Hand-over after the visit to the web-shop brand.

They sell beginners' flying gadgets online to buyers of fourteen and up. They want a small camera quadcopter with propeller guards, ready to fly from the box, at the cheap end of the market. Volume is 100,000 a year.

Most of their returns are crash damage and parts broken in the post. Owners must be able to change propellers, guards and landing gear at home with one small screwdriver. The craft ships assembled in a carton measuring 350 x 350 x 120 mm inside. Any guard must stand 4 N, up or down, on its rim without breaking or coming loose.

Ready to fly, it may weigh 150 g at most, including a 10 g Wi-Fi camera. The owner aims the camera by hand, from level to at least 30 degrees down. It has to hover for 0.11 h (6.6 minutes) on a charge, at a mean draw of 17 W, and still climb when the supply has sagged to its nominal voltage. Their 2.4 GHz transmitter and their USB charging lead for a single 3.7 V lithium cell already exist, and we must work with both. The cell is charged outside the craft and changed without tools.

Beginners fly into things. Against a flat wall, the blades must not touch. After a flat landing at 2 m/s, nothing may fall off or out. A propeller jammed in grass or hair must not overheat anything. From a distance, the pilot must be able to tell the nose from the tail.

It will fly indoors and in gardens in still air, from 0 to 40 °C, in damp summers, with dust and short grass about.

The maker is a toy moulder with hand assembly. Its moulds have room for four slides at most, and its benches have only hand presses and small screwdrivers.

# The design

**What 17 W has to lift**

My mass budget is 120 g, but adding up the pieces gives about 139 g, so I size for that. Each rotor then carries 0.139 × 9.81 / 4 = 0.34 N in hover.

At 17 W and 3.7 V the cell gives 4.6 A. Over 0.11 h that is 0.51 Ah, so I take a 600 mAh pouch. It weighs 16 g and measures 25.5 x 43 x 7.5 mm at its largest.

**Large slow propellers or small fast ones**

Small propellers straight on the motors would save four gear stages. Ideal hover power is T^1.5 / √(2ρA). That is 1.1 W for a 135 mm propeller and 2.2 W for a 65 mm one. At equal efficiency, the small ones would turn 17 W into about 35 W.

The large propeller cannot sit directly on a cheap 7 x 20 mm coreless motor either. The motor stalls at 3.7 V / 0.5 ohm × 0.64 mN m/A = 4.7 mN m, and hover already needs about 4.2 mN m. So each rotor gets one spur stage, with 10 and 56 teeth.

The shafts stand on a 160 mm square. Neighbouring discs are 25 mm apart, and the craft measures 315 mm over its guards.

**Four drives that build on the bench**

Hover at 5,460 rpm means 30,576 rpm at the motor. That takes 2.1 V of back-EMF plus 1.4 A × 0.5 ohm, together 2.8 V. The controller limits each motor to 2.15 A, which gives 2.15 × 0.64 × 5.6 = 7.7 mN m before friction. I count on 6.5.

One nylon carrier holds the motor and two bronze bushes and ends below in a ladder-shaped foot, so the 9.9 mm gear centre distance lies within a single moulding. The bushes' middles are 17.5 mm apart. The 1.5 mm steel shaft has thinner knurled ends, so the upper one passes through the bushes without touching. An acetal gear is pressed on below and an acetal sleeve above, both to the floors of blind bores. A hand press therefore sets the end float without a gauge.

That float is 0.7 mm, because nylon grows in damp air. The pinion's teeth are 3.5 mm long and the gear's 2 mm, so they stay in full mesh as the rotor lifts.

The gear runs open. The carrier's foot reaches 17 mm below it, so rough ground tends to meet the foot first.

**A body that is its own frame**

I considered a flat frame with a loose cover. An arm is about 23 mm wide and 21 mm deep at 67 mm from the centre. A flat plate with the same amount of plastic would be less than 3 mm thick and under a tenth as stiff. Two domed ABS shells with 0.9 mm walls win, and they also enclose the wiring.

Twenty screws from below close them, and twelve of these also clamp the carriers. Each motor's rear end has a snap-on cap.

**Cell and camera both want the middle**

With the camera case ahead of the battery bay, 10 g would sit about 44 mm forward and move the balance by 3 mm. So the cell lies in the belly and the camera hangs under the battery door, on four clips. The price is that the camera swings with the door, and its lead needs a loop.

The door turns on two steel pins and shuts into two latches with sloping barbs. I estimate that 18 N at the rear tab opens it. The cell's plug is mated outside the bay and stowed in a well behind the cell.

The camera head tilts in two O-rings that hold it by friction. Its stops are at level and 36 degrees down.

**Guards that cost little weight**

A full ring round each propeller would add about 7 g of rail over the four, plus more spokes, and lift is scarce. I use a quarter-circle rail on three polypropylene spokes that pass under the blades. The rail clears the blade tips by 8 mm, and its hooked ends clear them by 5 mm. It is also the highest part of the craft, 5 mm above the propeller hubs, so a carton lid that caves in meets the rails first.

With 4 N upward at the rail's middle, the base pivots on its rear edge. Each of its two screws takes 4 × 78.5 / 4.6 / 2 = 34 N. With the load at the rail's end, one screw may take nearly all of 4 × 56 / 4.6 = 49 N, which is 13 MPa under its head.

The rail's end is also the worst place for the spokes. It reaches 13 mm past the outer spoke and levers on the middle one, 48 mm away, so the outer spoke takes 4 × 61 / 48 = 5.1 N. At its root, 67.5 mm in, that makes 344 N mm. A 2.2 x 3.65 mm oval would see 120 MPa there, and polypropylene yields at about 31 MPa. So the spokes are 7.8 mm deep at the root, which gives 26 MPa, and they taper outward at about that stress. Ribs carry them on over the base, whose floor is 2.5 mm thick, to the collar round the tower.

The rail itself sees 4 × 13 = 52 N mm at the outer spoke. At 2.6 mm high that would be 39 MPa; at the 3.3 mm it has there, it is 24 MPa. All this adds about 3 g over the four guards.

**Landing**

Two polypropylene loop skids stand 78.6 mm apart and keep the camera about 50 mm off the floor. Each is held by two screws and located by two pegs.

**Moulds and materials**

At 100,000 a year every plastic piece earns a steel mould, 19 in all. ABS serves for shells, door, caps and camera case. Polypropylene goes where pieces get bent, acetal for the main gears and propeller sleeves, nylon for the pinions and carriers, and tinted polycarbonate over the lights.

Ribs and bosses have 1 degree of draft. The upper shell uses all four slides for its vents, and the carrier needs three. The lower shell's door latches are moulded in one with it, and the core reaches their barbs through slots in the pocket roofs.

**Wiring**

One flight board is screwed to four posts above the bay. It carries the 2.4 GHz radio, the inertial sensor and the motor switches. Each arm has a motor pair and a light pair, pressed into clips so that they stay put while the shells close. Lights are blue in front and red behind.

A blocked motor would draw about 7 A. The current limit holds it to 2.15 A, and the controller stops all four motors after 0.3 s.

**Assembly and repair**

Lenses, light strips, switch and camera socket go into the lower shell, followed by the four finished drives and the board. The upper shell closes over them. The warning label, caps, guards, propellers, battery, door, camera and skids follow from outside.

A propeller comes off with one screw, a guard with two more, and a skid with two. The left skid has a third, for the antenna holder. A motor is a workshop job, because all four propellers and the twenty shell screws must come out.

**Check against the brief**

- **Carton:** met, at 315 x 315 x 109 mm in 350 x 350 x 120 mm. Padding for the post isn't in the model yet; it needs a drop test.
- **Mass:** about 139 g against 150 g by estimate; to be weighed.
- **Hover time and draw:** 0.11 h uses 84% of the cell at 17 W; to be tested. The strong guards cost about 0.5 W of hover power. At the 4.7 A I count on, the draw is 17.4 W and 0.11 h uses 86%. That misses the 17 W, so better propellers or less weight elsewhere must save 0.4 W.
- **Climb:** thrust follows speed squared, so 6,600 rpm on a full cell gives 1.46 times the weight. At 3.7 V I expect about 1.22 times; to be tested. This reserve is small, and it is the price of the small motors and the strong guards.
- **Camera aim:** met, level to 36 degrees down against 30.
- **Flat wall:** met at a gentle touch, where the blades stay 10 mm behind the line of the guards. A hard hit bends the guards inward; how far, against the 5 mm at their hooked ends, has to be worked out and tested. Fingers and twigs can still reach the blades between neighbouring guards, and under the rails, which run higher than the blades. A yellow label, 20 mm across, lies on a flat in the middle of the upper shell. It and the leaflet tell owners to keep hands, hair and faces away. The hazard stays open: the guards must reach further round and lower down, or the buyer must be asked about the gaps.
- **4 N on a guard:** met by calculation for spokes and rail at room temperature, with 26 MPa in the spokes and 24 MPa in the rail against about 31 MPa. The base, 1.3 mm thick under the screws' heads, and the threads are still to be calculated. To be tested, also at 40 °C, where polypropylene yields sooner, at roughly 25 MPa, and a guard may stay bent; the spokes must be deeper for that.
- **2 m/s landing:** to be tested. The latches' 18 N × 60 mm holds about 30 g at 25 mm up to roughly 1,400 m/s², which needs at least 1.5 mm of give in the landing gear, or 3 mm if it acts as a spring. I have yet to work out what the skids give. The camera's clips have little more in hand: I estimate that they let go at 15 N, which 10 g reaches at 1,500 m/s².
- **Jammed propeller:** to be tested. The open gears can also pick up hair and grit. A gear that only drags won't trip the 0.3 s stop, so the test includes one, and the leaflet tells owners to take the cell out and pick the gears clean from below. Held at 2.15 A, such a motor makes 2.3 W of heat, so the controller also needs a slower cut-out.
- **Home repair and tool-free cell change:** met; one cross-head screwdriver fits all these screws, and door and plug open by hand.
- **Telling nose from tail:** blue and red lights under the arms; to be tested in daylight.
- **Transmitter and charging lead:** the band and cell voltage match; pairing and charging to be tested. The buyer must first name the transmitter's protocol and the lead's connector, which has to fit the cell's BT2.0 plug.
- **0 to 40 °C, damp, dust and grass:** not met in damp, by calculation; the rest is to be tested. Damp that lengthens the 20 mm tower by 0.4 mm also spreads the gears by 0.2 mm, and their mesh bears 0.1 mm. The carriers need a plastic that swells less.
- **Benches:** boards and leads need soldering, so they must be bought finished.
- **Cost:** not costed.

design.py (build123d, millimetres) builds the pieces and their assembly, and ends with product, the parts list, where each made piece names the folder of its shop programs. Its other words: bodies: what moves as one, the first standing still; joins: how the copies of a body hold; joints: a tree, each at 0 in the pose drawn; after: joints that move first; holds_by: the pair that keeps a setting, or hand, or load; stops: copies that meet at the end of a range; couples: gears, screws, belts and cables; cables: drawn only; order: each copy with the way it comes from, and how far; show: about six seconds of the product at work; comes_out: pulls right out; slack: loose by nature, but captive; limbs: a latch, tab or flap that bends as part of its piece; yearly: how many are made in a year; spec: the ratings, loads, sizes and flows of such a product; aside: pushed off its place meanwhile; drives: what moves each axis; tools: tool points with their payload; balances: it walks, flies, swims or balances. Part 1 of 2:

FILE: design.py
"""Camera quadcopter with propeller guards: two moulded shells, four geared rotor drives, loop skids and a belly camera.

The nose points to -y. Heights count from the seam between the shells. Along an arm x runs outward and y across;
the pieces of a pod have their origin on the rotor shaft.
"""

import functools
import math

from build123d import *


# Layout
ROTOR_PITCH = 160
ARM = ROTOR_PITCH / math.sqrt(2)
ARM_ANGLES = (315, 225, 135, 45)  # front left, front right, rear right, rear left
BLADE_ANGLES = (52, 136, 46, 141)
SEAM = 76  # above the floor
WALL = 0.9
RIB = 0.95
CATCH_PLAY, RAMP_PLAY = 0.15, 0.05  # at square barbs and at sloping ones
DRAFT = 1  # lets bosses, ribs and feet leave their moulds

# Hull
WAIST = 38
POD_R = 16
BELLY = -11
HULL_DRAFT = 2
# The seam of half an arm: x, y, and the x on the ridge to which the section from that point rises
SEAM_LINE = [(WAIST / math.sqrt(2), WAIST / math.sqrt(2), 0), (37.6, 19.7, 11), (50, 15, 35), (63, 12.1, 57), (77, 10.2, 75), (90, 9.5, 90), (97, 10.5, 98), (102, 12.5, 103.5),
             *[(ARM + POD_R * math.cos(math.radians(a)), POD_R * math.sin(math.radians(a)), ARM + x) for a, x in ((112, -4.5), (90, -1), (60, 1.5), (30, 3), (0, 4))]]
# Distance from the centre, height from the seam, and how full the section is (2 an ellipse)
BACK = [(-16, 20.7, 2.5), (0, 21.8, 2.5), (16, 20.7, 2.5), (35, 17.4, 2.5), (54, 14.1, 2.25), (73, 11.2, 2.2), (90, 9.1, 2.3), (102, 8.4, 2.5), (114, 8, 2.6), (131, 7.7, 2.6)]
KEEL = [(-20, 13.5, 2.7), (0, 13.5, 2.7), (20, 13.5, 2.7), (40, 13.1, 2.6), (56, 11.1, 2.3), (69, 8.5, 2.3), (80, 7.8, 2.3), (92, 7.7, 2.4), (102, 8.4, 2.5), (114, 8.8, 2.6), (131, 8.8, 2.6)]
# Chevron vents as seen from the front: x of the point, and height. Their walls follow the mould's slides
CHEVRONS = [(32.8, 4.4), (29.9, 5.2), (27, 6)]
CHEVRON_Z, CHEVRON_W, CHEVRON_SWEEP = 8.7, 1.3, 0.3
SLIT_X, SLIT_PITCH, SLITS, SLIT_Y, SLIT_STEP, SLIT_SIZE = 51.5, 2.3, 4, 11.2, 0.55, (4.6, 1.2)

LABEL_D, LABEL_T, LABEL_Z = 20, 0.2, 22  # the warning label lies on a flat in the middle of the roof

GUSSETS = [(37, 18.6, -29), (68, 10.1, -8), (86, 8.4, -2)]  # x, y and turn

# Thread-forming screws, 1.4 mm
SCREW_D, HEAD_D, HEAD_H = 1.4, 2.7, 1.15
PILOT, CLEAR, WELL, BOSS = 1.1, 1.6, 3.1, 3.0
SCREW_SEAT = -2
ARM_SCREWS = [(76.5, 7.2), (76.5, -7.2)]
POD_SCREWS = [(-12.6, 7.5), (-12.6, -7.5), (13.6, 0)]

# Spur stage
MODULE, PINION_TEETH, GEAR_TEETH, SHIFT, ADDENDUM, DEDENDUM = 0.3, 10, 56, 0.4, 0.95, 1.3
BACKLASH = 0.09  # taken off the wheel; the mesh bears 0.1 either way in its centre distance
MOTOR_X = -MODULE * (PINION_TEETH + GEAR_TEETH) / 2
GEAR_Z, GEAR_FACE, GEAR_HUB_D, GEAR_WINDOWS = -10, 2, 3.4, 5
GEAR_WINDOW = [(2.2, 0), (5.7, -2.6), (6.7, 0), (5.7, 2.6)]
PINION_Z, PINION_FACE = -10.5, 3.5
PINION_BORE = 0.96  # press fit on the motor's 1 mm shaft
BORE_FLOOR = 0.9  # closes the bores of gear and sleeve; the shaft's ends are pressed down to it
SHAFT_D, SHAFT_FOOT, SHAFT_TOP = 1.5, GEAR_Z + BORE_FLOOR, 19.4
KNURL_D, PRESS = 1.35, 0.03  # the shaft's ends before knurling, which raises their crests to 1.45 at most
BUSH_D, BUSH_L = 4, 2.5
END_FLOAT = 0.7  # dry: the nylon tower grows up to 0.4 in damp air, and tower, shaft and bores stray 0.25 together
MOTOR_FACE = -5.7

# Motor
CORELESS_MOTOR_D = 7  # can diameter
CORELESS_MOTOR_L = 20  # can length, without the front bearing's nose
CORELESS_MOTOR_SHAFT = 1.0  # shaft diameter
CORELESS_MOTOR_E = 5  # shaft length from the front face
CORELESS_MOTOR_NOSE = 2.5  # diameter of the front bearing's nose

# Carrier, pod and cap
DECK, DECK_HOLE_D, DECK_HOLE_R = 1, 4.6, 6.4
TOWER_D, TOWER_FOOT, TOWER_TOP = 5.6, -5, 15
SEAT_D, SEAT_TOP, SEAT_GRIP = 9, 14, 2.9
SEAT_RIBS = [(0, 0.045), (135, 0.1), (225, 0.1)]  # angle and bite; the two beside the slit spring with their jaws
SIDE_WINDOW = (2.5, 11.5)
FOOT_R, FOOT_W, FOOT_END, FOOT_T, FOOT_BACK = 11, 18.4, -27, 0.9, 4.2
FOOT_WINDOWS = [(-3.1, -13.4, 4.8, 5.8), (3.1, -13.4, 4.8, 5.8), (0, -21.2, 11, 4.4)]  # y, z, width, height
COLLAR_R, COLLAR_NOSE_R, COLLAR_END = 11.2, 3, -9.5
CAP_R, CAP_WALL, CAP_FOOT, CAP_TOP, CAP_LIP, CAP_CATCH, CAP_BARB = 5.8, 1.1, 3.4, 17, 2, 5.6, 0.4
CAP_SLOT_X, CAP_SLOT_W, CAP_SLOT_TOP = MOTOR_X - 1.8, 1.3, 13.2
POD_TOP, DECK_NOSE = 8.3, 0.6
GEAR_HUB_TOP = TOWER_FOOT - END_FLOAT

# Propeller
PROP_D, HUB_D, HUB_TOP = 135, 5.6, 28
SLEEVE_D, SLEEVE_FLAT, SLEEVE_FOOT, SLEEVE_TOP = 3.6, 1.5, TOWER_TOP + 0.03, 24.8
SLEEVE_NOTCH = (1.7, 0.6)  # width and depth; it keeps the gate's stub off the bush
# Radius, chord, height of the leading edge, drop to the trailing edge, thickness
BLADE = [(0, 22.2, 27.5, 7.6, 1.25), (23, 18.5, 27.6, 5.2, 1.05), (46, 14.8, 27.5, 3.2, 0.95), (69, 11.1, 27.4, 1.7, 0.85)]
BLADE_PLAN = [(0.8, -2.2), (5, -5), (PROP_D / 2, -5), (PROP_D / 2, 5.6), (11.5, 14.6), (0.8, 2.2)]
BLADE_LEAD, BLADE_CAMBER, BLADE_EDGE, BLADE_TIP_R = -5.3, 0.045, 0.75, 2.5

# Guard. 4 N on its rail, up or down, pulls a screw with 50 N at most, 13 MPa under the head, and bends the spokes with 26 MPa
RAIL_R, RAIL_Z, RAIL_SPAN, HOOK_R, HOOK_TURN = 76.5, 31.2, 45, 3, 100
RAIL_W, RAIL_H, RAIL_END_H = 2, 3.5, 3.2  # the rail tapers from its middle to its hooks
SPOKE_ANGLE, SPOKE_W = 37, 2.2
# Radius, height and depth of section along a spoke
SPOKE = [(7.4, 12.45, 7.9), (16, 11.9, 7.4), (26, 11, 6.8), (38, 10.65, 5.9), (50, 11.5, 4.9), (60, 13.1, 3.9), (68, 15.1, 3.2), (72.6, 18.2, 2.9), (74.6, 22.8, 2.8), (75.2, 27.5, 2.7), (75.5, 32, 2.5)]
GUARD_BASE_R, GUARD_BASE_H, GUARD_FLOOR, GUARD_PLATE, GUARD_BACK = 8.8, 4.2, 2.5, 1.3, -2  # the floor is thinned to the plate under the screws' heads
GUARD_FIXING_R, GUARD_SCREW_ANGLE, PEG_D = 6.2, 65, 1.6  # a screw on each side, midway along the base, and a peg at the front
GUARD_SCREWS = [Vector(GUARD_FIXING_R, 0).rotate(Axis.Z, side * GUARD_SCREW_ANGLE) for side in (1, -1)]

# Skid, with heights from the floor: z, x, y, half length, half thickness and turn of the section
SKID_X, SKID_Y, SKID_ROD, SKID_ROD_Z, SKID_CORNER = 39.3, 37.3, (2.3, 1.8), 2.4, 4.5
SKID_ARCH, HEEL_Y, HEEL_L, HEEL_H = 1.3, 28, 11, 0.9  # the rod arches between two heels
SKID_LEG = [(SKID_ROD_Z + SKID_CORNER, SKID_X, SKID_Y, *SKID_ROD, 0), (20, 39.2, 37.2, 2.3, 1.8, 0), (33, 38.9, 36.9, 2.35, 1.8, 4), (40, 38.3, 36.3, 2.55, 1.8, 14), (45, 37.1, 35.4, 3, 1.85, 27),
            (50, 35.2, 34.1, 4, 1.9, 38), (55, 32.8, 32.4, 5.7, 1.95, 44), (60, 30.9, 30.9, 7.3, 2, 45), (SEAM + BELLY, 30.3, 30.3, 7.8, 2, 45)]
SKID_SCREW_X, SKID_PEG_X, SKID_PAD, SKID_PAD_L, SKID_SEAT = 36, 46, (5.4, 2.6), 13, 1.4
ANTENNA_AT, ANTENNA_D, ANTENNA_L = (30.2, 36.8, 35), 3, 30
JAW_Y, JAW_W, JAW_BITE, FORK_Y, HOLDER_PLAY, HOLDER_END = 9.1, 5, 0.3, 3, 0.2, 1.2
EYE_D, EYE_X, EYE_SEAT = 5.4, (36.2, 41.6), 2

# Lights
LENS_X, LENS_SIZE, LENS_END, LENS_SEAT = 82.6, (25.4, 8.8), -10, -5.2
STRIP_SIZE, STRIP_T, STRIP_PAD_X, STRIP_PAD_PITCH = (22.8, 6.4), 0.8, -7, 2.4
FINGERS_X, FINGER_GAP, CROSS_RIB_X = (81, 90), (5.4, 2.6), 63.5

# Leads of an arm, and the clips that pinch them: x, and the heights of the root and of the slot's floor
MOTOR_WIRE, LIGHT_WIRE, ARCH_R, WIRE_SLOT, WIRE_CLIP_W, WIRE_CLIP_H = 0.9, 0.6, 2.8, 1.7, 5.2, 2.4
WIRE_CLIPS = [(CROSS_RIB_X, -9.1, -2), (97.2, -7.4, 0.1)]

# Battery bay and door
CELL_SIZE = (25.5, 43, 7.5)  # lithium polymer pouch 752540 with its protection board, at its largest
BAY_W, BAY_Y, BAY_ROOF, STRAPS_Y = 26, (-20.3, 29.3), -2.5, (-10, 10)
CELL_SEAT, CELL_STOP = 44, 4.4  # from the front wall to the two stops, and their reach; a finger lifts the cell between them
CELL_END = BAY_Y[0] + CELL_SEAT
WELL_W, WELL_END = 20, 33  # the bay runs on behind the cell as a well for the plugs and their leads
PAD_SIZE = (20, 4, 1.5)  # foam, over the cell and in front of it, squeezed by a third
DOOR_W, DOOR_Y, DOOR_T, DOOR_TAB, DOOR_RECESS = 30, (-19.5, 30.5), 1.7, (22.8, 37.5), (19.5, 16, 0.5)  # the recess: width, y of its start, depth
GUIDE_Y, GUIDE_L, GUIDE_H, TRAY_H = 27.1, 3.4, 4, 3
HINGE_Y, HINGE_Z, HINGE_W, KNUCKLE_R, KNUCKLE_L, HINGE_GAP = -22.5, -13.1, 20, 1.8, 3, 0.2
HINGE_END = HINGE_W / 2 + HINGE_GAP + KNUCKLE_L
PIN_D, PIN_L, PIN_KNURL, PIN_HEAD, PIN_HOLE, PIN_PLAY, PIN_POINT = 1.5, 6, (1.6, 2.7), (2.4, 0.5), 1.58, 0.24, 0.2
LATCH_Y, LATCH_W, LATCH_WINDOW = 22.3, 7, (3.4, 8.6)
LATCH_ROOT, LATCH_BITE, LATCH_SLOPE, LATCH_OPEN = -3, 0.8, 60, 5.5  # the barbs slope, so that 18 N at the door's tab opens them
LATCH_T, LATCH_TOP = (1.05, 1.4), BAY_ROOF + RIB  # the arm's thickness at its tip and at its root, and the top of its pocket
LATCH_X, LATCH_RISE, LATCH_TIP = DOOR_W / 2 + 0.1, LATCH_BITE / math.tan(math.radians(LATCH_SLOPE)), BELLY - DOOR_T - 2.5
LATCH_POCKET_X = DOOR_W / 2 - LATCH_BITE - 0.05 + LATCH_WINDOW[0] / 2
CLIPS_Y, CLIP_W, CLIP_T, CLIP_BITE, CLIP_SLOT = (-9.5, 6.5), 3.5, 1.1, 0.35, 14
CLIP_DROP = CLIP_BITE / math.tan(math.radians(40))  # the barbs slope, so that 15 N pulls the camera off
SWITCH_AT, CAMERA_SOCKET_AT = (20.6, 5), (-21.5, 5)
RETAINER_PITCH, RETAINER_W, RETAINER_T, RETAINER_SLOT, RETAINER_GAP = 12.8, 4.2, 1.2, (6.2, 1.3), 1.2
SOCKET_BOARD, SOCKET_BOARD_Y = (17, 7.6, 1.2), 0.8
SOCKET_LEADS = [(x, 3.1) for x in (-2, 0, 2)]
FEED_POST, FEED_BRIDGE = (0, 4), (30, 2.2, 2)  # the post props the board and takes the mould's gate; its bridge leads the melt to both sides of the bay

# Power switch
SLIDE_SWITCH_L = 8.5  # body length along the travel
SLIDE_SWITCH_W = 3.7  # body width
SLIDE_SWITCH_H = 3.5  # body height, along the lever
SLIDE_SWITCH_TURN = 0  # 0: lever up from the board, 90: lever level with the board
SLIDE_SWITCH_MID = 1.75  # height of the body's middle above the board
SLIDE_SWITCH_LEVER = 2  # how far the lever stands out
SLIDE_SWITCH_LEVER_X = 2  # lever size along the travel
SLIDE_SWITCH_LEVER_Y = 1.5  # lever size across
SLIDE_SWITCH_TRAVEL = 2  # travel from one position to the next
SLIDE_SWITCH_WAYS = 2  # positions
SLIDE_SWITCH_PINS = [[-2.5, 0], [0, 0], [2.5, 0]]  # pins' places on the board, x and y
SLIDE_SWITCH_PEGS = []  # x of the frame's solder legs, if it has them
SLIDE_SWITCH_PIN = 0.6  # pin width

# Flight board and its sockets
BOARD_SIZE, BOARD_Y, BOARD_Z, BOARD_T, BOARD_HOLE = (40, 42), 6, 2.5, 1, 1.7
BOARD_HOLES = [(x, y) for x in (17, -17) for y in (-12, 15.5)]
# Sockets, in the order of the arms: x, y and turn
MOTOR_SOCKETS = [(10.8, -12.3, 0), (-10.8, -12.3, 0), (-10.8, 15.9, 0), (10.8, 15.9, 0)]
LIGHT_SOCKETS = [(17.2, -6, 90), (-17.2, -6, 270), (-17.2, 21.5, 270), (17.2, 21.5, 90)]
SWITCH_SOCKET, VIDEO_SOCKET, AERIAL_AT = (17.2, 6, 90), (-17.2, 6, 270), (13.4, 12.4)
# Length, width and height of the sockets, pitch, and how far the plug stands out: BT2.0 and Molex PicoBlade. Pin 1, the plus, lies at -x
POWER_PLUG, LIGHT_PLUG, VIDEO_PLUG = (6.2, 3.2, 6, 2, 4.5), (4.25, 3.2, 4.2, 1.25, 1.5), (5.5, 3.2, 4.2, 1.25, 1.5)
# The battery's pigtail: the middle of its two holes in the board and their pitch, and where its socket is stowed
PIGTAIL_AT, PIGTAIL_PITCH, PIGTAIL_STOWED, PIGTAIL_PULL = (-5, 24), 2.6, (6.5, 28.4), 13
BATTERY_WIRE, BATTERY_BEND = 1.4, 4.7

# Camera
CAMERA_SIZE, CAMERA_Y, CAMERA_CORNER = (26, 46), 2.5, 3.5
CAMERA_TOP, CAMERA_SEAM, CAMERA_FLOOR, CAMERA_TAPER, CAMERA_WALL = BELLY - DOOR_T, -16.9, -21.2, 3.2, 1
CAMERA_SCREWS, CAMERA_BOARD_Z = [(7, -2.5), (-7, 17)], -18.9
CAMERA_BOARD, CAMERA_BOARD_Y = (19, 30, 0.8), 5
CAMERA_VENTS, CAMERA_VENT_PITCH, CAMERA_PEGS_Y = 5, 3.1, (-4, 12)
HEAD_Y, HEAD_Z, HEAD_R, HEAD_W, HEAD_BACK, HEAD_TILT, TRUNNION_D, CHEEK = -17.5, -19.9, 5, 11, 2.6, 20, 2, 1.3
HEAD_GAP, BROW, HEAD_RANGE = 4.2, 2.3, [-HEAD_TILT, 16]
LENS_MODULE = 6
LEAD_D, LEAD_NOTCH = 0.8, 0.7  # the halves of the case pinch the leads
RING_CORD, SADDLE_D = 1, 3.7  # an O-ring 2 x 1 is squeezed round each trunnion


def peg(d, root, tip):
    """A round boss or core pin along z, d across at its tip and drafted toward its root."""
    grow = abs(tip - root) * math.tan(math.radians(DRAFT))
    return Solid.make_cone(d / 2 + grow, d / 2, abs(tip - root), Plane((0, 0, root), x_dir=(1, 0, 0), z_dir=(0, 0, tip - root)))


def pilot(mouth, floor):
    """The cored hole for a thread-forming screw, with its lead-in."""
    frame = Plane((0, 0, mouth), x_dir=(1, 0, 0), z_dir=(0, 0, floor - mouth))
    return Solid.make_cylinder(PILOT / 2, abs(floor - mouth), frame).fuse(Solid.make_cone(PILOT / 2 + 0.25, PILOT / 2 - 0.05, 0.3, frame))


def blade(x, y, root, tip):
    """A rib or a blade of steel along z, x by y at its tip and drafted toward its root."""
    grow = 2 * abs(tip - root) * math.tan(math.radians(DRAFT))
    return Solid.make_loft([Wire.make_rect(x + g, y + g, Plane.XY.offset(z)) for g, z in ((grow, root), (0, tip))], ruled=True)


def notch(mouth, wide, z_mouth, z_throat, z_floor):
    """The steel of a slot for leads through a rib, with a V at its mouth."""
    grow = 2 * abs(z_floor - z_throat) * math.tan(math.radians(DRAFT / 2))
    return Solid.make_loft([Wire.make_rect(3, y, Plane.XY.offset(z)) for y, z in ((mouth, z_mouth), (wide + grow, z_throat), (wide, z_floor))], ruled=True)


def between(rows, x):
    """The row at x, on smooth curves through the given rows."""
    k = min(max(sum(row[0] <= x for row in rows) - 1, 0), len(rows) - 2)
    a, b, before, after = rows[k], rows[k + 1], rows[max(k - 1, 0)], rows[min(k + 2, len(rows) - 1)]
    h = b[0] - a[0]
    t = (x - a[0]) / h
    return [(1 + 2 * t) * (1 - t) ** 2 * p + t * t * (3 - 2 * t) * q + t * (1 - t) ** 2 * h * (q - o) / (b[0] - before[0]) + t * t * (t - 1) * h * (r - p) / (after[0] - a[0])
            for o, p, q, r in zip(before[1:], a[1:], b[1:], after[1:])]


@functools.cache
def hull(side, wall=0.0):
    """The X-shaped body above (1) or below (-1) the seam. With a wall: the room inside, which reaches past the seam."""
    rows, past = (BACK if side > 0 else KEEL), float(wall > 0)
    seam = Edge.make_spline(SEAM_LINE, [Vector(1, -1, 0.15).normalized(), Vector(0, -1, 0.1).normalized()], scale=False)
    net = []
    for i in range(57):
        at, way = seam.position_at(i / 56), seam.tangent_at(i / 56)
        rim, ridge = Vector(at.X, at.Y) + Vector(way.Y, -way.X).normalized() * wall, Vector(at.Z, 0)
        high, full = between(rows, rim.length)
        lean = math.tan(math.radians(HULL_DRAFT)) * high / (rim - ridge).length
        section = []
        for j in range(17):
            c, s = abs(math.cos(j * math.pi / 32)), math.sin(j * math.pi / 32)
            size = (c**full + s**full) ** (1 / full)
            spot = ridge + (rim - ridge) * (c / size * (1 - lean * s / size))
            section.append((spot.X, spot.Y, side * ((between(rows, spot.length)[0] - wall + past) * s / size - past)))
        net.append(section)
    flank = Face.make_surface_from_array_of_points(net, tol=0.004, min_deg=3, max_deg=3)
    flanks = [half.rotate(Axis.Z, angle) for angle in ARM_ANGLES for half in (flank, flank.mirror(Plane.XZ))]
    lid = Face(Wire([edge for face in flanks for edge in face.edges() if abs(edge.position_at(0.5).Z + side * past) < 1e-3]))
    body = Solid(Shell([*flanks, lid]))
    return body if side > 0 else body.split(Plane.XY.offset(BELLY + wall), keep=Keep.TOP)


ARMS = [Rot(Z=angle) for angle in ARM_ANGLES]
PODS = [arm * Pos(ARM, 0) for arm in ARMS]
SWITCH_SEAT, SOCKET_SEAT = BELLY + WALL + SLIDE_SWITCH_H, BELLY + VIDEO_PLUG[2]
SHELL_SCREWS = [*[arm * Pos(spot) for arm in ARMS for spot in ARM_SCREWS], *[pod * Pos(spot) for pod in PODS for spot in POD_SCREWS]]


def teardrop(grow=0.0):
    """The opening under a pod, round the gear and the pinion."""
    return two_circles(COLLAR_R + grow, COLLAR_NOSE_R + grow)


def two_circles(at_shaft, at_motor):
    """A circle round the rotor shaft and one round the motor, joined by their tangents."""
    c = (at_motor - at_shaft) / -MOTOR_X
    s = math.sqrt(1 - c * c)
    with BuildSketch() as outline:
        with BuildLine():
            ThreePointArc((at_shaft * c, at_shaft * s), (at_shaft, 0), (at_shaft * c, -at_shaft * s))
            ThreePointArc((MOTOR_X + at_motor * c, at_motor * s), (MOTOR_X - at_motor, 0), (MOTOR_X + at_motor * c, -at_motor * s))
            for side in (s, -s):
                Line((at_shaft * c, at_shaft * side), (MOTOR_X + at_motor * c, at_motor * side))
        make_face()
    return outline.face()


def hood(r, lip):
    """The plan of a motor cap: half round toward the body, straight toward the rotor."""
    with BuildSketch() as outline:
        with BuildLine():
            ThreePointArc((MOTOR_X, r), (MOTOR_X - r, 0), (MOTOR_X, -r))
            Polyline((MOTOR_X, -r), (MOTOR_X + lip, -r), (MOTOR_X + lip, r), (MOTOR_X, r))
        make_face()
    return outline.face()


def upright(face, z0, z1):
    """A flat outline as a solid from z0 to z1."""
    return Solid.extrude(Pos(Z=z0) * face, (0, 0, z1 - z0))


def stadium(size, grow=0.0):
    with BuildSketch() as outline:
        SlotOverall(size[0] + 2 * grow, size[1] + 2 * grow)
    return outline.face()


def chevrons():
    """The six chevron vents of the rear bay, as prisms along y."""
    with BuildPart() as vents:
        with BuildSketch(Plane.XZ.offset(-WAIST + 2)):
            for side in (1, -1):
                for x, high in CHEVRONS:
                    back = x - CHEVRON_SWEEP * high
                    corners = [(x, 0), (back, high / 2), (back - CHEVRON_W, high / 2), (x - CHEVRON_W, 0), (back - CHEVRON_W, -high / 2), (back, -high / 2)]
                    Polygon(*[(side * a, CHEVRON_Z + b) for a, b in corners][::side], align=None)
        extrude(amount=-20)
    return vents.part


def motor_opening():
    """The opening on top of a pod, for the cap and the carrier's tower."""
    with BuildSketch() as outline:
        add(two_circles(TOWER_D / 2 + 0.45, SEAT_D / 2 + 0.4))
        add(hood(CAP_R + 0.25, CAP_LIP + 0.2))
    return outline.face()


def make_upper_shell():
    with BuildPart() as room:
        add(hull(1, WALL))
        add(peg(LABEL_D - 1.2, 16, LABEL_Z - WALL).rotate(Axis.Z, 20))  # keeps the wall even under the label
        with Locations(*SHELL_SCREWS):
            add(peg(BOSS, 14, -2), mode=Mode.SUBTRACT)
        with Locations(*ARMS):
            with Locations((CROSS_RIB_X, 0)):
                add(blade(RIB, 28, 16, 8), mode=Mode.SUBTRACT)
            with Locations(*[(x, 0) for x in FINGERS_X]):
                add(blade(RIB + 0.1, LENS_SIZE[1], 12, -1), mode=Mode.SUBTRACT)
        with Locations(*PODS):
            add(upright(hood(CAP_R + 0.25 + WALL, CAP_LIP), CAP_CATCH, 12), mode=Mode.SUBTRACT)  # ledge for the cap's barbs
            with Locations(*GUARD_SCREWS):
                add(peg(BOSS, 10, 3.6), mode=Mode.SUBTRACT)
    with BuildPart() as shell:
        add(hull(1))
        add(peg(LABEL_D + 0.6, 19, LABEL_Z).rotate(Axis.Z, 20))  # flat for the warning label
        with Locations(*PODS):
            add(upright(guard_outline(GUARD_BASE_R - 0.6), POD_TOP - 2, POD_TOP))  # seat of the guard
            with Locations(Location((MOTOR_X - CAP_R + 1, 0, 8.3), (0, -90, 0))):  # fairing behind the cap
                Cone(2.6, 0.8, 11, align=(Align.CENTER, Align.CENTER, Align.MIN))
        add(room.part, mode=Mode.SUBTRACT)
        # Forked fingers hold the lens and its LED strip down; the fork's mouth gathers the leads
        with Locations(*ARMS), Locations(*[(x, 0) for x in FINGERS_X]):
            add(blade(RIB - 0.05, LENS_SIZE[1] - 0.2, 0.5, LENS_SEAT + 1.15))
            add(notch(FINGER_GAP[0], FINGER_GAP[1], LENS_SEAT + 1, -1, 3), mode=Mode.SUBTRACT)
        with Locations(*SHELL_SCREWS):
            add(pilot(0, 3.6), mode=Mode.SUBTRACT)
        with Locations(*PODS):
            add(upright(motor_opening(), 2, 14), mode=Mode.SUBTRACT)
            with Locations(*GUARD_SCREWS):
                add(pilot(POD_TOP, 3), mode=Mode.SUBTRACT)
            with Locations((GUARD_FIXING_R, 0)):
                add(peg(PEG_D + 0.15, 10, 4), mode=Mode.SUBTRACT)
        with PolarLocations(0, 4):
            add(chevrons(), mode=Mode.SUBTRACT)
    return shell.part


def latch_section():
    """A door latch across the belly: a tapered arm that hangs from the roof of its pocket, with a barb in the bevel of the door's edge."""
    x, under, barb = LATCH_X, CAMERA_TOP - RAMP_PLAY, DOOR_W / 2 - LATCH_BITE
    back = x + 0.15 + LATCH_T[1]
    return [(barb, under), (barb, under - 0.3), (x + 0.45, LATCH_TIP), (x + LATCH_T[0], LATCH_TIP), (back, LATCH_ROOT), (back, LATCH_TOP), (x + 0.15, LATCH_TOP),
            (x, under + LATCH_RISE * (x - barb) / LATCH_BITE)]


def latch_slot():
    """The way through a pocket's roof by which the mould's core reaches the barb"""
    barb, arm, low, high = DOOR_W / 2 - LATCH_BITE, LATCH_X + RIB / 2, CAMERA_TOP - RAMP_PLAY - 0.15, LATCH_TOP + 0.5
    return [(barb - 0.2, low), (arm, low), (arm, high), (barb - 0.35, high)]


def gusset_places():
    return [arm * Location((x, side * y), (0, 0, side * turn + (side - 1) * 90)) for arm in ARMS for x, y, turn in GUSSETS for side in (1, -1)]


def belly_fittings():
    """What stands on the flat belly and hangs under it."""
    root = BELLY + 0.5
    with BuildPart() as fittings:
        # Battery bay with its straps, and the posts of the flight board
        with Locations((0, (sum(BAY_Y) - RIB) / 2 - 0.2)):
            add(blade(BAY_W + 2 * RIB, BAY_Y[1] - BAY_Y[0] + RIB - 0.4, root, BAY_ROOF + RIB))
        ends = [BAY_Y[0], *(y + half for y in STRAPS_Y for half in (-2, 2)), BAY_Y[1]]
        for y0, y1 in zip(ends[::2], ends[1::2]):
            with Locations((0, (y0 + y1) / 2, BAY_ROOF + 1)):
                Box(BAY_W, y1 - y0, 2, mode=Mode.SUBTRACT)
        with Locations(*[(side * (LATCH_POCKET_X + 0.15), LATCH_Y) for side in (1, -1)]):  # pockets tie the latches to the bay
            add(blade(LATCH_WINDOW[0] + 2 * RIB - 0.3, LATCH_WINDOW[1] + 2 * RIB, root, LATCH_TOP))
        with Locations(*BOARD_HOLES):
            add(peg(BOSS, root, BOARD_Z))
            add(pilot(BOARD_Z, BOARD_Z - 4.8), mode=Mode.SUBTRACT)
        with Locations(FEED_POST):
            add([peg(BOSS, BAY_ROOF, BOARD_Z), blade(*FEED_BRIDGE[:2], BAY_ROOF, BAY_ROOF + FEED_BRIDGE[2])])
            with GridLocations(FEED_BRIDGE[0], 0, 2, 1):
                add(peg(BOSS, root, BAY_ROOF + FEED_BRIDGE[2]))
        with Locations(*ARMS), Locations((SKID_SCREW_X, 0), (SKID_PEG_X, 0)):
            add(peg(BOSS + 0.4, root, -6.4))
        # A pocket for the switch, and bosses for its retainer and for the board of the camera's socket
        with Locations(SWITCH_AT):
            add(blade(SLIDE_SWITCH_W + 2 * RIB + 0.15, SLIDE_SWITCH_L + 2 * RIB + 0.15, root, SWITCH_SEAT - 0.5))
        for spot, seat in ((SWITCH_AT, SWITCH_SEAT), (CAMERA_SOCKET_AT, SOCKET_SEAT)):
            with Locations(spot), GridLocations(0, RETAINER_PITCH, 1, 2):
                add(peg(BOSS, root, seat))
                add(pilot(seat, seat - 3.3), mode=Mode.SUBTRACT)
        with Locations((*SWITCH_AT, BELLY + WALL + 2)):
            Box(SLIDE_SWITCH_W + 0.15, SLIDE_SWITCH_L + 0.15, 4, mode=Mode.SUBTRACT)
        # Knuckles of the door hinge
        for side in (1, -1):
            with BuildSketch(Plane.YZ.offset(side * HINGE_END)) as knuckle:
                with Locations((HINGE_Y, HINGE_Z)):
                    with Locations((0, -KNUCKLE_R)):
                        Trapezoid(2 * KNUCKLE_R, root - HINGE_Z + KNUCKLE_R, 90 + DRAFT, align=(Align.CENTER, Align.MIN))
                    fillet(knuckle.vertices().group_by(Axis.Y)[0], 1.7)
                    Circle(PIN_HOLE / 2, mode=Mode.SUBTRACT)
            extrude(amount=-side * KNUCKLE_L)
    return fittings.part


def belly_openings():
    """Bay, slots, screw wells, gear openings, windows and vents of the lower shell."""
    gear = Solid.make_loft([Pos(Z=z) * teardrop(grow).outer_wire() for z, grow in ((-12, 0.06), (-4, -0.04))], ruled=True)
    slots = [((*SWITCH_AT, BELLY), 2.5, 3 + SLIDE_SWITCH_TRAVEL), ((*CAMERA_SOCKET_AT, BELLY), VIDEO_PLUG[1] + 0.3, VIDEO_PLUG[0] + 0.3)]
    pockets = [Pos(side * LATCH_POCKET_X, LATCH_Y) * blade(*LATCH_WINDOW, BELLY - 0.5, LATCH_ROOT) for side in (1, -1)]
    in_arm = [Pos(LENS_X, 0) * upright(stadium(LENS_SIZE, 0.1), -12, -4), Pos(SKID_SCREW_X, 0) * pilot(BELLY, -6), Pos(SKID_PEG_X, 0) * peg(PEG_D + 0.1, -12, -7.4),
              *[place * upright(stadium(SLIT_SIZE), -12, -1) for place in slit_places()], Pos(ARM, 0) * gear]
    cell_stops = [Pos(side * BAY_W / 2, CELL_END + 0.7) * blade(2 * CELL_STOP, 1, BAY_ROOF + 0.5, BELLY + 0.5) for side in (1, -1)]
    bay = (Pos(0, sum(BAY_Y) / 2) * blade(BAY_W, BAY_Y[1] - BAY_Y[0], BELLY - 0.5, BAY_ROOF)).cut(*cell_stops)
    well = Pos(0, WELL_END - 3) * blade(WELL_W, 6, BELLY - 0.5, -6)
    return [bay, well, *pockets, *[Pos(spot) * blade(x, y, -1, 2) for spot, x, y in slots],
            *[place * peg(WELL, -12, SCREW_SEAT).fuse(peg(CLEAR, -3, 1)) for place in SHELL_SCREWS], *[arm * opening for arm in ARMS for opening in in_arm]]


def wire_clip(x, root, floor):
    """Holds the leads on the middle of the arm while the hull is closed"""
    top = floor + WIRE_CLIP_H
    return Pos(x, 0) * blade(RIB, WIRE_CLIP_W, root, top).cut(notch(WIRE_SLOT + 1.4, WIRE_SLOT, top + 0.1, top - 0.8, floor))


def make_lower_shell():
    with BuildPart() as inside:
        with Locations(*ARMS):
            with Locations(*ARM_SCREWS):
                add(peg(WELL + 2 * RIB, -12, 2))
            with Locations((LENS_X, 0)):  # frame of the lens
                add(upright(stadium(LENS_SIZE, 0.1 + WALL), -12, LENS_SEAT))
            with Locations((CROSS_RIB_X, 0)):
                add(blade(RIB, 28, -12, -5))
        with Locations(*gusset_places()), Locations((0, 1.5)):
            add(blade(RIB, 5, -12, 2))
        with Locations(*PODS):
            add(upright(teardrop(WALL), -12, -6.9))
            with Locations(*POD_SCREWS):
                add(peg(WELL + 2 * RIB, -12, -DECK))
    with BuildPart() as shell:
        add(hull(-1))
        with Locations(*PODS):  # collar round the gear
            add(Solid.make_loft([Pos(Z=z) * teardrop(grow).outer_wire() for z, grow in ((COLLAR_END, 1.05), (-5, 1.5))], ruled=True))
        add(hull(-1, WALL) - inside.part, mode=Mode.SUBTRACT)
        ears = [place * Pos(0, -0.45) * blade(RIB - 0.1, 0.9, -0.5, 1.2) for place in gusset_places()]  # they locate the upper shell
        add([*belly_fittings().solids(), *ears, *[arm * wire_clip(*row) for arm in ARMS for row in WIRE_CLIPS]])
        add(belly_openings(), mode=Mode.SUBTRACT)
        for section, mode in ((latch_slot(), Mode.SUBTRACT), (latch_section(), Mode.ADD)):
            with BuildSketch(Plane.XZ.offset(-LATCH_Y)):
                for side in (1, -1):
                    Polygon(*[(side * x, z) for x, z in section][::side], align=None)
            extrude(amount=LATCH_W / 2, both=True, mode=mode)
    return shell.part


def slit_places():
    return [Location((SLIT_X + k * SLIT_PITCH, side * (SLIT_Y - k * SLIT_STEP)), (0, 0, 90)) for k in range(SLITS) for side in (1, -1)]


def make_battery_door():
    """Hinged at its front, and pulled out of its two latches by the tab at its rear. Four clips under it carry the camera."""
    with BuildPart() as door:
        with BuildSketch(Plane.XY.offset(CAMERA_TOP)):
            for wide, end in ((DOOR_W, DOOR_Y[1]), DOOR_TAB):
                with Locations((0, (DOOR_Y[0] + end) / 2)):
                    RectangleRounded(wide, end - DOOR_Y[0], 2)
        extrude(amount=DOOR_T)
        with Locations((0, DOOR_RECESS[1], CAMERA_TOP + DOOR_RECESS[2])):
            Box(DOOR_RECESS[0], DOOR_TAB[1], DOOR_T, align=(Align.CENTER, Align.MIN, Align.MAX), mode=Mode.SUBTRACT)
        edge, wall = DOOR_W / 2, BAY_W / 2
        bevel = [(edge - LATCH_BITE, CAMERA_TOP), (edge, CAMERA_TOP), (edge, CAMERA_TOP + LATCH_RISE)]
        guide = [(wall - 1.2, BELLY - 0.3), (wall, BELLY - 0.3), (wall - 0.05, BELLY + GUIDE_H - 1.5), (wall - 0.6, BELLY + GUIDE_H), (wall - 1.1, BELLY + GUIDE_H)]
        for side in (1, -1):
            with BuildSketch(Plane.XZ.offset(-LATCH_Y)):
                Polygon(*[(side * a, b) for a, b in bevel][::side], align=None)
            extrude(amount=LATCH_WINDOW[1] / 2, both=True, mode=Mode.SUBTRACT)
            with BuildSketch(Plane.XZ.offset(-GUIDE_Y)):  # enters the bay before the latches meet the door, and holds it sideways
                Polygon(*[(side * a, b) for a, b in guide][::side], align=None)
            extrude(amount=GUIDE_L / 2, both=True)
        # The plugs lie between two walls: one keeps them off the cell, the other closes the well
        for wide, y in ((BAY_W - 2 * CELL_STOP - 1.2, CELL_END + 0.25 + RIB / 2), (WELL_W - 0.6, WELL_END - 0.25 - RIB / 2)):
            with Locations((0, y)):
                add(blade(wide, RIB, BELLY - 0.3, BELLY + TRAY_H))
        # Knuckle, whose flat front stops the door against the belly
        front, back, low = HINGE_Y - (BELLY - HINGE_Z), HINGE_Y + KNUCKLE_R, HINGE_Z - 2.2
        with BuildSketch(Plane.YZ):
            Polygon((front, HINGE_Z), (front, low), (back - 0.1, low), (back, CAMERA_TOP), (DOOR_Y[0] + 1, CAMERA_TOP), (DOOR_Y[0] + 1, BELLY), (HINGE_Y + 1, BELLY), (HINGE_Y, BELLY - 0.2),
                    (HINGE_Y - 1.3, HINGE_Z + 1.3), align=None)
        extrude(amount=HINGE_W / 2, both=True)
        with Locations(*[Location((side * HINGE_W / 2, HINGE_Y, HINGE_Z), (0, side * 90, 0)) for side in (1, -1)]):
            Hole((PIN_D + PIN_PLAY) / 2, PIN_L - KNUCKLE_L)
        x, under = CAMERA_SIZE[0] / 2 + 0.1, CAMERA_SEAM - RAMP_PLAY - CLIP_DROP
        clip = [(x + 0.08, CAMERA_TOP + 0.3), (x, under + CLIP_DROP * (1 + 0.1 / CLIP_BITE)), (x - 0.1 - CLIP_BITE, under), (x - 0.1 - CLIP_BITE, under - 0.3), (x + 0.2, under - 1.2), (x + CLIP_T, under - 1.2),
                (x + CLIP_T + 0.15, CAMERA_TOP + 0.3)]
        for y in CLIPS_Y:
            for side in (1, -1):
                with Locations((side * (x - 0.5), y)):  # the slot lets the door's edge twist as the clip opens
                    add(blade(1.2, CLIP_SLOT, BELLY + 1, CAMERA_TOP - 0.1), mode=Mode.SUBTRACT)
                with BuildSketch(Plane.XZ.offset(-y)):
                    Polygon(*[(side * a, b) for a, b in clip][::side], align=None)
                extrude(amount=CLIP_W / 2, both=True)
        with Locations(*[(0, y) for y in CAMERA_PEGS_Y]):
            Hole(PEG_D / 2 + 0.08)
    return door.part


def hinge_pin_profile():
    """Radius and length: a head to pull it by, a raised knurl for the shell's knuckle, and a plain end for the door."""
    head, knurl, r = PIN_HEAD[0] / 2, PIN_KNURL[0] / 2, PIN_D / 2
    return [(0, -PIN_HEAD[1]), (head, -PIN_HEAD[1]), (head, 0), (knurl, 0), (knurl, PIN_KNURL[1]), (r, PIN_KNURL[1] + 0.2), (r, PIN_L - PIN_POINT), (r - PIN_POINT, PIN_L), (0, PIN_L)]


def make_hinge_pin():
    with BuildPart() as pin:
        with BuildSketch(Plane.XZ):
            Polygon(*hinge_pin_profile(), align=None)
        revolve(axis=Axis.Z)
    return pin.part


def make_retainer():
    """Backs the switch against a finger. The switch comes wired: its leads slip into the slot from the side"""
    with BuildPart() as retainer:
        with BuildSketch():
            SlotCenterToCenter(RETAINER_PITCH, RETAINER_W, rotation=90)
            RectangleRounded(*RETAINER_SLOT, 0.3, rotation=90, mode=Mode.SUBTRACT)
            Rectangle(RETAINER_W, RETAINER_GAP, align=(Align.MIN, Align.CENTER), mode=Mode.SUBTRACT)
        extrude(amount=RETAINER_T)
        with GridLocations(0, RETAINER_PITCH, 1, 2):
            Hole(CLEAR / 2)
    return retainer.part


def make_socket_board():
    """Carries the camera's socket, with its mouth flush in the belly, and the three leads from the flight board"""
    with BuildPart() as board:
        with BuildSketch():
            with Locations((0, SOCKET_BOARD_Y)):
                RectangleRounded(*SOCKET_BOARD[:2], 2)
            with GridLocations(RETAINER_PITCH, 0, 2, 1):
                Circle(BOARD_HOLE / 2, mode=Mode.SUBTRACT)
            with Locations(*SOCKET_LEADS):
                Circle(0.4, mode=Mode.SUBTRACT)
        extrude(amount=SOCKET_BOARD[2])
    return board.part


def ladder_windows(reach):
    with BuildPart() as windows:
        with BuildSketch(Plane.YZ.offset(FOOT_R / 2)):
            for y, z, wide, high in FOOT_WINDOWS:
                with Locations((y, z)):
                    RectangleRounded(wide, high, 0.8)
        extrude(amount=reach - FOOT_R / 2)
    return windows.part


def side_window(reach):
    """Lets air at the motor's can, and gives the cap's legs room to spring in."""
    x0, x1 = CAP_SLOT_X + 0.5, -TOWER_D / 2 - 0.3
    with BuildPart() as window:
        with BuildSketch(Plane.XZ):
            with Locations(((x0 + x1) / 2, sum(SIDE_WINDOW) / 2)):
                RectangleRounded(x1 - x0, SIDE_WINDOW[1] - SIDE_WINDOW[0], 0.5)
        extrude(amount=reach, both=True)
    return window.part


def motor_bore():
    """Leads the can down into its push fit. Three crush ribs grip it along its length"""
    with BuildPart() as bore:
        add(peg(CORELESS_MOTOR_D - 0.06, SEAT_TOP, MOTOR_FACE + SEAT_GRIP).rotate(Axis.Z, 180))
        with Locations(*[Rot(Z=angle) * Pos(CORELESS_MOTOR_D / 2 - bite, 0, SEAT_TOP - 0.8) for angle, bite in SEAT_RIBS]):
            Box(1, 0.8, SEAT_TOP - MOTOR_FACE, align=(Align.MIN, Align.CENTER, Align.MAX), mode=Mode.SUBTRACT)
    return bore.part


def make_carrier():
    """Holds the motor and the rotor's bushes, and ends below in the ladder foot."""
    lean = math.tan(math.radians(DRAFT))
    with BuildPart() as foot:
        with BuildSketch(Plane.XZ):
            grow = -FOOT_END * lean
            Polygon((FOOT_R - grow - FOOT_T, FOOT_END), (FOOT_R - grow, FOOT_END), (FOOT_R, -DECK), (FOOT_R - 2 * grow - FOOT_T, -DECK), align=None)
        revolve(axis=Axis.Z)
        with BuildSketch(Plane.YZ) as ladder:
            Polygon((-FOOT_W / 2 + grow, FOOT_END), (FOOT_W / 2 - grow, FOOT_END), (FOOT_W / 2, 0), (-FOOT_W / 2, 0), align=None)
            fillet(ladder.vertices().group_by(Axis.Y)[0], 3.5)
        extrude(amount=FOOT_R + 1, mode=Mode.INTERSECT)
        with Locations((FOOT_BACK - FOOT_R / 2, 0)):  # blunt edges
            add(blade(FOOT_R, 2 * FOOT_R, FOOT_END - 1, 0), mode=Mode.SUBTRACT)
        add(ladder_windows(FOOT_R + 1), mode=Mode.SUBTRACT)
    with BuildPart() as carrier:
        # The deck is clamped between the shells by the pod's three screws
        with BuildSketch():
            add(two_circles(FOOT_R + 0.2, SEAT_D / 2 + DECK_NOSE))
            with Locations((POD_SCREWS[0][0], 0)):
                SlotCenterToCenter(2 * POD_SCREWS[0][1], 3.8, rotation=90)
            with Locations((FOOT_R + 1, 0)):
                RectangleRounded(5, 4.2, 0.5)
            with Locations(*POD_SCREWS):
                Circle(CLEAR / 2, mode=Mode.SUBTRACT)
            with Locations((POD_SCREWS[2][0] + 1, 0)):
                Rectangle(2, CLEAR - 0.1, mode=Mode.SUBTRACT)
            with PolarLocations(DECK_HOLE_R, 3, -90, 270):
                Circle(DECK_HOLE_D / 2, mode=Mode.SUBTRACT)
        extrude(amount=-DECK)
        add([foot.part, peg(TOWER_D, 0, TOWER_TOP), peg(TOWER_D, -DECK, TOWER_FOOT)])
        with Locations((MOTOR_X, 0)):
            add([peg(SEAT_D, 0, SEAT_TOP), peg(SEAT_D, -DECK, MOTOR_FACE - 0.8)])
        with Locations((MOTOR_X / 2 + 0.5, 0)):  # bridge from the motor's seat to the tower
            add(blade(6, 4, 0, SEAT_TOP - 0.3))
        add(side_window(SEAT_D), mode=Mode.SUBTRACT)
        with Locations((MOTOR_X, 0)):
            with Locations((0, 0, MOTOR_FACE)):  # push fit for a 7 mm can
                Cylinder(CORELESS_MOTOR_D / 2 - 0.03, SEAT_GRIP, align=(Align.CENTER, Align.CENTER, Align.MIN), mode=Mode.SUBTRACT)
            add([motor_bore(), peg(4, MOTOR_FACE + 1, -9)], mode=Mode.SUBTRACT)
            with Locations((-SEAT_D / 2, 0)):  # way for the leads
                add(blade(3, 2, SEAT_TOP + 1, 1.5), mode=Mode.SUBTRACT)
        add(peg(2.6, TOWER_TOP, TOWER_FOOT), mode=Mode.SUBTRACT)
        with Locations((0, 0, TOWER_FOOT + BUSH_L / 2), (0, 0, TOWER_TOP - BUSH_L / 2)):
            Cylinder(BUSH_D / 2 - 0.03, BUSH_L, mode=Mode.SUBTRACT)
    return carrier.part


def cap_body(inset, lip, foot):
    lean = math.tan(math.radians(DRAFT))
    return Solid.make_loft([Pos(Z=z) * hood(CAP_R - inset + (CAP_TOP - z) * lean, lip + (CAP_TOP - z) * lean).outer_wire() for z in (foot, CAP_TOP - inset)], ruled=True)


def cap_reliefs():
    """The gap under which the leads leave, and a slot behind each leg."""
    return [Pos(CAP_SLOT_X - 4, 0) * blade(8, 16, 0, CAP_CATCH + 0.3), Pos(CAP_SLOT_X, 0) * blade(CAP_SLOT_W, 16, 0, CAP_SLOT_TOP)]


def make_motor_cap():
    """Covers the motor's end and its leads. It rests on the motor's seat and keeps the motor down; two legs snap under the upper shell."""
    with BuildPart() as cap:
        add(cap_body(0, CAP_LIP, CAP_FOOT))
        fillet(cap.edges().group_by(Axis.Z)[-1].sort_by(Axis.X)[:3], 0.8)
        add([cap_body(CAP_WALL, CAP_LIP + 1, 0), *cap_reliefs()], mode=Mode.SUBTRACT)
        for side in (1, -1):
            with Locations((MOTOR_X + 0.3, side * SEAT_D / 2)):
                add(blade(1.6, 1.4, CAP_TOP - 0.5, SEAT_TOP))
            with Locations((MOTOR_X + 0.3, side * CORELESS_MOTOR_D / 2)):
                add(blade(1.4, 1.6, CAP_TOP - 0.5, MOTOR_FACE + CORELESS_MOTOR_L + 0.15))
            with BuildSketch(Plane.YZ.offset(MOTOR_X + 0.1)):
                out = CAP_R + 0.25 + CAP_BARB
                Polygon(*[(side * y, z) for y, z in ((CAP_R - 0.2, CAP_FOOT), (CAP_R + 0.25, CAP_FOOT), (out, CAP_CATCH - 0.6), (out, CAP_CATCH - CATCH_PLAY), (CAP_R - 0.2, CAP_CATCH - CATCH_PLAY))][::side], align=None)
            extrude(amount=CAP_LIP - 0.2)
    return cap.part

def spur(teeth, shift, thinned=0.0):
    """An involute outline of 20 degrees, with a tooth on +x."""
    angle, pitch_r = math.radians(20), MODULE * teeth / 2
    base, tip, root = pitch_r * math.cos(angle), pitch_r + MODULE * (ADDENDUM + shift), pitch_r - MODULE * (DEDENDUM - shift)
    half = (MODULE * (math.pi / 2 + 2 * shift * math.tan(angle)) - thinned) / (2 * pitch_r) + math.tan(angle) - angle

    def flank(r, side):
        roll = math.acos(min(base / r, 1))
        turn = side * (half - math.tan(roll) + roll)
        return Vector(r * math.cos(turn), r * math.sin(turn))

    middle = (max(root, base) + tip) / 2
    tooth = [Edge.make_three_point_arc(flank(root, -1), flank(middle, -1), flank(tip, -1)), Edge.make_line(flank(tip, -1), flank(tip, 1)),
             Edge.make_three_point_arc(flank(tip, 1), flank(middle, 1), flank(root, 1)), Edge.make_line(flank(root, 1), flank(root, -1).rotate(Axis.Z, 360 / teeth))]
    return Face(Wire([edge.rotate(Axis.Z, 360 * k / teeth) for k in range(teeth) for edge in tooth]))


def shaft_seat(mouth, floor):
    """The blind bore for one knurled end of the rotor shaft, with its lead-in."""
    frame, r = Plane((0, 0, mouth), x_dir=(1, 0, 0), z_dir=(0, 0, floor - mouth)), (KNURL_D - PRESS) / 2
    return Solid.make_cylinder(r, abs(floor - mouth), frame).fuse(Solid.make_cone(r + 0.15, r - 0.05, 0.4, frame))


def make_main_gear():
    with BuildPart() as gear:
        add(upright(spur(GEAR_TEETH, -SHIFT, BACKLASH), GEAR_Z, GEAR_Z + GEAR_FACE))
        with Locations((0, 0, GEAR_Z + 1)):
            Cylinder(7.1, GEAR_FACE, align=(Align.CENTER, Align.CENTER, Align.MIN), mode=Mode.SUBTRACT)
        add(peg(GEAR_HUB_D, GEAR_Z + 1, GEAR_HUB_TOP))
        with BuildSketch(Plane.XY.offset(GEAR_Z)) as windows:
            with PolarLocations(0, GEAR_WINDOWS):
                Polygon(*GEAR_WINDOW, align=None)
            fillet(windows.vertices(), 0.9)
        extrude(amount=GEAR_FACE, mode=Mode.SUBTRACT)
        add(shaft_seat(GEAR_HUB_TOP, SHAFT_FOOT), mode=Mode.SUBTRACT)
    return gear.part


def make_pinion():
    with BuildPart() as pinion:
        add(upright(spur(PINION_TEETH, SHIFT), PINION_Z, PINION_Z + PINION_FACE))
        with Locations((0, 0, PINION_Z)):
            Hole(PINION_BORE / 2)
    return pinion.part


def rotor_shaft_profile():
    """Radius and height: a plain journal between two thinner ends, whose knurls pass the bushes without touching."""
    r, end = SHAFT_D / 2, KNURL_D / 2
    return [(0, SHAFT_FOOT), (end - PIN_POINT, SHAFT_FOOT), (end, SHAFT_FOOT + PIN_POINT), (end, GEAR_HUB_TOP), (r, GEAR_HUB_TOP + PIN_POINT),
            (r, SLEEVE_FOOT - PIN_POINT), (end, SLEEVE_FOOT), (end, SHAFT_TOP - PIN_POINT), (end - PIN_POINT, SHAFT_TOP), (0, SHAFT_TOP)]


def make_rotor_shaft():
    with BuildPart() as shaft:
        with BuildSketch(Plane.XZ):
            Polygon(*rotor_shaft_profile(), align=None)
        revolve(axis=Axis.Z)
    return shaft.part


def sleeve_outline(grow=0.0):
    with BuildSketch() as outline:
        Circle(SLEEVE_D / 2 + grow)
        with Locations((0, SLEEVE_FLAT + grow)):
            Rectangle(SLEEVE_D + 1, 2, align=(Align.CENTER, Align.MIN), mode=Mode.SUBTRACT)
    return outline.face()


def make_propeller_sleeve():
    """Pressed on the shaft; its flat drives the propeller"""
    with BuildPart() as sleeve:
        add(Solid.make_loft([Pos(Z=z) * sleeve_outline(g).outer_wire() for z, g in ((SLEEVE_FOOT, 0.1), (SLEEVE_TOP, 0))], ruled=True))
        chamfer(sleeve.edges().group_by(Axis.Z)[-1], 0.3)
        add([shaft_seat(SLEEVE_FOOT, SHAFT_TOP), pilot(SLEEVE_TOP, SHAFT_TOP + BORE_FLOOR)], mode=Mode.SUBTRACT)
        with Locations((0, SLEEVE_D / 4)):
            add(blade(SLEEVE_NOTCH[0], SLEEVE_D / 2, SLEEVE_FOOT - 1, SLEEVE_FOOT + SLEEVE_NOTCH[1]), mode=Mode.SUBTRACT)
    return sleeve.part


def camber_lines(hand):
    """At each radius of a blade: the leading edge, the crown and the trailing edge of its camber line."""
    return [[Vector(r, hand * BLADE_LEAD, high), Vector(r, hand * (BLADE_LEAD + chord / 2), high - drop / 2 + BLADE_CAMBER * chord), Vector(r, hand * (BLADE_LEAD + chord), high - drop)]
            for r, chord, high, drop, _ in BLADE]


def propeller(hand):
    """hand: 1 turns clockwise as seen from above, -1 anticlockwise."""
    sections = []
    for line, row in zip(camber_lines(hand), BLADE):
        top, under = ([spot + Vector(0, 0, side * t / 2) for spot, t in zip(line, (BLADE_EDGE, row[4], BLADE_EDGE))] for side in (1, -1))
        sections.append(Wire([Edge.make_spline(top, parameters=[0, 1, 2]), Edge.make_line(top[2], under[2]), Edge.make_spline(under[::-1], parameters=[0, 1, 2]), Edge.make_line(under[0], top[0])]))
    with BuildPart() as wing:
        add(Solid.make_loft(sections))
        with BuildSketch() as plan:
            Polygon(*[(x, hand * y) for x, y in BLADE_PLAN][::hand], align=None)
            fillet(plan.vertices().group_by(Axis.X)[-1], BLADE_TIP_R)
            fillet(plan.vertices().filter_by_position(Axis.X, HUB_D / 2, PROP_D / 4), 2)
        extrude(amount=HUB_TOP + 2, mode=Mode.INTERSECT)
    with BuildPart() as prop:
        add(peg(HUB_D, HUB_TOP, TOWER_TOP + 0.4))
        with PolarLocations(0, 2):
            add(wing.part)
        add(Solid.make_loft([Pos(Z=z) * sleeve_outline(g).outer_wire() for z, g in ((TOWER_TOP, 0.16), (SLEEVE_TOP, 0.05))], ruled=True), mode=Mode.SUBTRACT)
        add([peg(WELL, HUB_TOP + 2, SLEEVE_TOP + 1), peg(CLEAR, HUB_TOP, SLEEVE_TOP - 1)], mode=Mode.SUBTRACT)
    return prop.part


def make_clockwise_propeller():
    return propeller(1)


def make_anticlockwise_propeller():
    return propeller(-1)


def guard_outline(r):
    with BuildSketch() as outline:
        Circle(r)
        with Locations((GUARD_BACK, 0)):
            Rectangle(r, 2 * r, align=(Align.MAX, Align.CENTER), mode=Mode.SUBTRACT)
    return outline.face()


def spoke_rows():
    """Radius, height and depth at even steps along a spoke."""
    run = [0]
    for a, b in zip(SPOKE, SPOKE[1:]):
        run.append(run[-1] + math.dist(a[:2], b[:2]))
    return [between([(s, *row) for s, row in zip(run, SPOKE)], run[-1] * k / 22) for k in range(23)]


def spoke(side):
    """The middle spoke (0) or one of the outer two (1, -1)."""
    way = Vector(1, 0).rotate(Axis.Z, side * SPOKE_ANGLE)
    rows = spoke_rows()
    spots = [way * r + Vector(0, 0, z) for r, z, _ in rows]
    ahead = [spots[min(k + 1, len(spots) - 1)] - spots[max(k - 1, 0)] for k in range(len(spots))]
    return Solid.make_loft([Wire([Edge.make_ellipse(SPOKE_W / 2, row[2] / 2, Plane(spot, x_dir=(-way.Y, way.X, 0), z_dir=to))]) for spot, to, row in zip(spots, ahead, rows)])


def rail_section(centre, r, angle, high):
    """The rail's section on an arc of radius r about centre."""
    out = Vector(1, 0).rotate(Axis.Z, angle)
    frame = Plane(centre + out * r + Vector(0, 0, RAIL_Z), x_dir=(0, 0, 1), z_dir=out.rotate(Axis.Z, 90))
    return Wire([Edge.make_ellipse(high / 2, RAIL_W / 2, frame)])


def make_guard():
    steps = [k / 9 for k in range(-9, 10)]
    with BuildPart() as guard:
        add(Solid.make_loft([rail_section(Vector(), RAIL_R, t * RAIL_SPAN, RAIL_H - (RAIL_H - RAIL_END_H) * t * t) for t in steps]))
        for side in (1, -1):  # hooks
            centre = Vector(RAIL_R - HOOK_R, 0).rotate(Axis.Z, side * RAIL_SPAN)
            add(Solid.revolve(Face(rail_section(centre, HOOK_R, side * RAIL_SPAN, RAIL_END_H)), HOOK_TURN, Axis(centre, (0, 0, side))))
        add([spoke(side) for side in (0, 1, -1)])
        add(Solid.make_loft([Pos(Z=z) * guard_outline(r).outer_wire() for z, r in ((POD_TOP, GUARD_BASE_R), (POD_TOP + GUARD_BASE_H, GUARD_BASE_R - 0.15))], ruled=True))
        add(peg(2 * GUARD_BASE_R - 2.2, 18, POD_TOP + GUARD_FLOOR), mode=Mode.SUBTRACT)
        add(upright(guard_outline(TOWER_D / 2 + 1.4), POD_TOP + 0.5, POD_TOP + GUARD_BASE_H - 0.7))
        with Locations(*[Rot(Z=side * SPOKE_ANGLE) * Pos(GUARD_FIXING_R - 0.1, 0) for side in (0, 1, -1)]):  # ribs carry the spokes on to the collar
            add(blade(4.4, SPOKE_W - 0.4, POD_TOP + 1, POD_TOP + 5.7))
        add(peg(TOWER_D + 0.45, 14, POD_TOP - 1), mode=Mode.SUBTRACT)
        with Locations((GUARD_FIXING_R, 0)):
            add(peg(PEG_D, POD_TOP + 0.5, POD_TOP - 2.2))
        with Locations(*GUARD_SCREWS):
            add([peg(WELL, 14, POD_TOP + GUARD_PLATE), peg(CLEAR, 14, POD_TOP - 1)], mode=Mode.SUBTRACT)
    return guard.part


def leg_rows():
    low, high = SKID_LEG[0][0], SKID_LEG[-1][0]
    return [(z, *between(SKID_LEG, z)) for z in (low + (high - low) * k / 28 for k in range(29))]


def skid(eye):
    """A loop with its roots under two arms. Heights count from the floor."""
    wide, thick = SKID_ROD
    frames, straight = [], SKID_Y - SKID_CORNER
    for y in (straight * k / 20 for k in range(20)):
        arch = SKID_ARCH * math.cos(math.pi / 2 * y / straight) ** 2
        heel = HEEL_H * math.cos(math.pi * min(abs(y - HEEL_Y) / HEEL_L, 0.5)) ** 2
        frames.append((Plane((SKID_X, y, SKID_ROD_Z + arch - heel / 2), x_dir=(1, 0, 0), z_dir=(0, 1, 0)), wide, thick + heel / 2))
    for turn in (math.radians(a) for a in (0, 22.5, 45, 67.5)):
        spot = (SKID_X, SKID_Y - SKID_CORNER * (1 - math.sin(turn)), SKID_ROD_Z + SKID_CORNER * (1 - math.cos(turn)))
        frames.append((Plane(spot, x_dir=(1, 0, 0), z_dir=(0, math.cos(turn), math.sin(turn))), wide, thick))
    frames += [(Plane((x, y, z), x_dir=Vector(1, 0).rotate(Axis.Z, turn), z_dir=(0, 0, 1)), a, b) for z, x, y, a, b, turn in leg_rows()]
    top = SEAM + BELLY
    with BuildPart() as loop:
        add(Solid.make_loft([Wire([Edge.make_ellipse(a, b, frame)]) for frame, a, b in frames]))
        split(bisect_by=Plane.XY)  # flat heels
        with Locations(Rot(Z=45)):
            with Locations((SKID_SCREW_X + (SKID_PAD_L - SKID_PAD[0]) / 2, 0)):
                add(upright(stadium((SKID_PAD_L, SKID_PAD[0])), top - SKID_PAD[1], top))
            with Locations((SKID_SCREW_X, 0)):
                add([peg(CLEAR, top + 1, top - SKID_PAD[1]), peg(WELL, top - 10, top - SKID_SEAT)], mode=Mode.SUBTRACT)
            with Locations((SKID_PEG_X, 0)):
                add(peg(PEG_D, top, top + 3))
        mirror(about=Plane.XZ)
        if eye:
            with Locations(Location((0, *ANTENNA_AT[1:]), (0, 90, 0))):
                add([peg(EYE_D, sum(EYE_X) / 2, end) for end in EYE_X])
                add([peg(WELL, EYE_X[1] + 1, EYE_X[0] + EYE_SEAT), peg(CLEAR, EYE_X[1], EYE_X[0] - 1)], mode=Mode.SUBTRACT)
    return loop.part


def make_left_skid():
    return skid(True)


def make_right_skid():
    return skid(False)
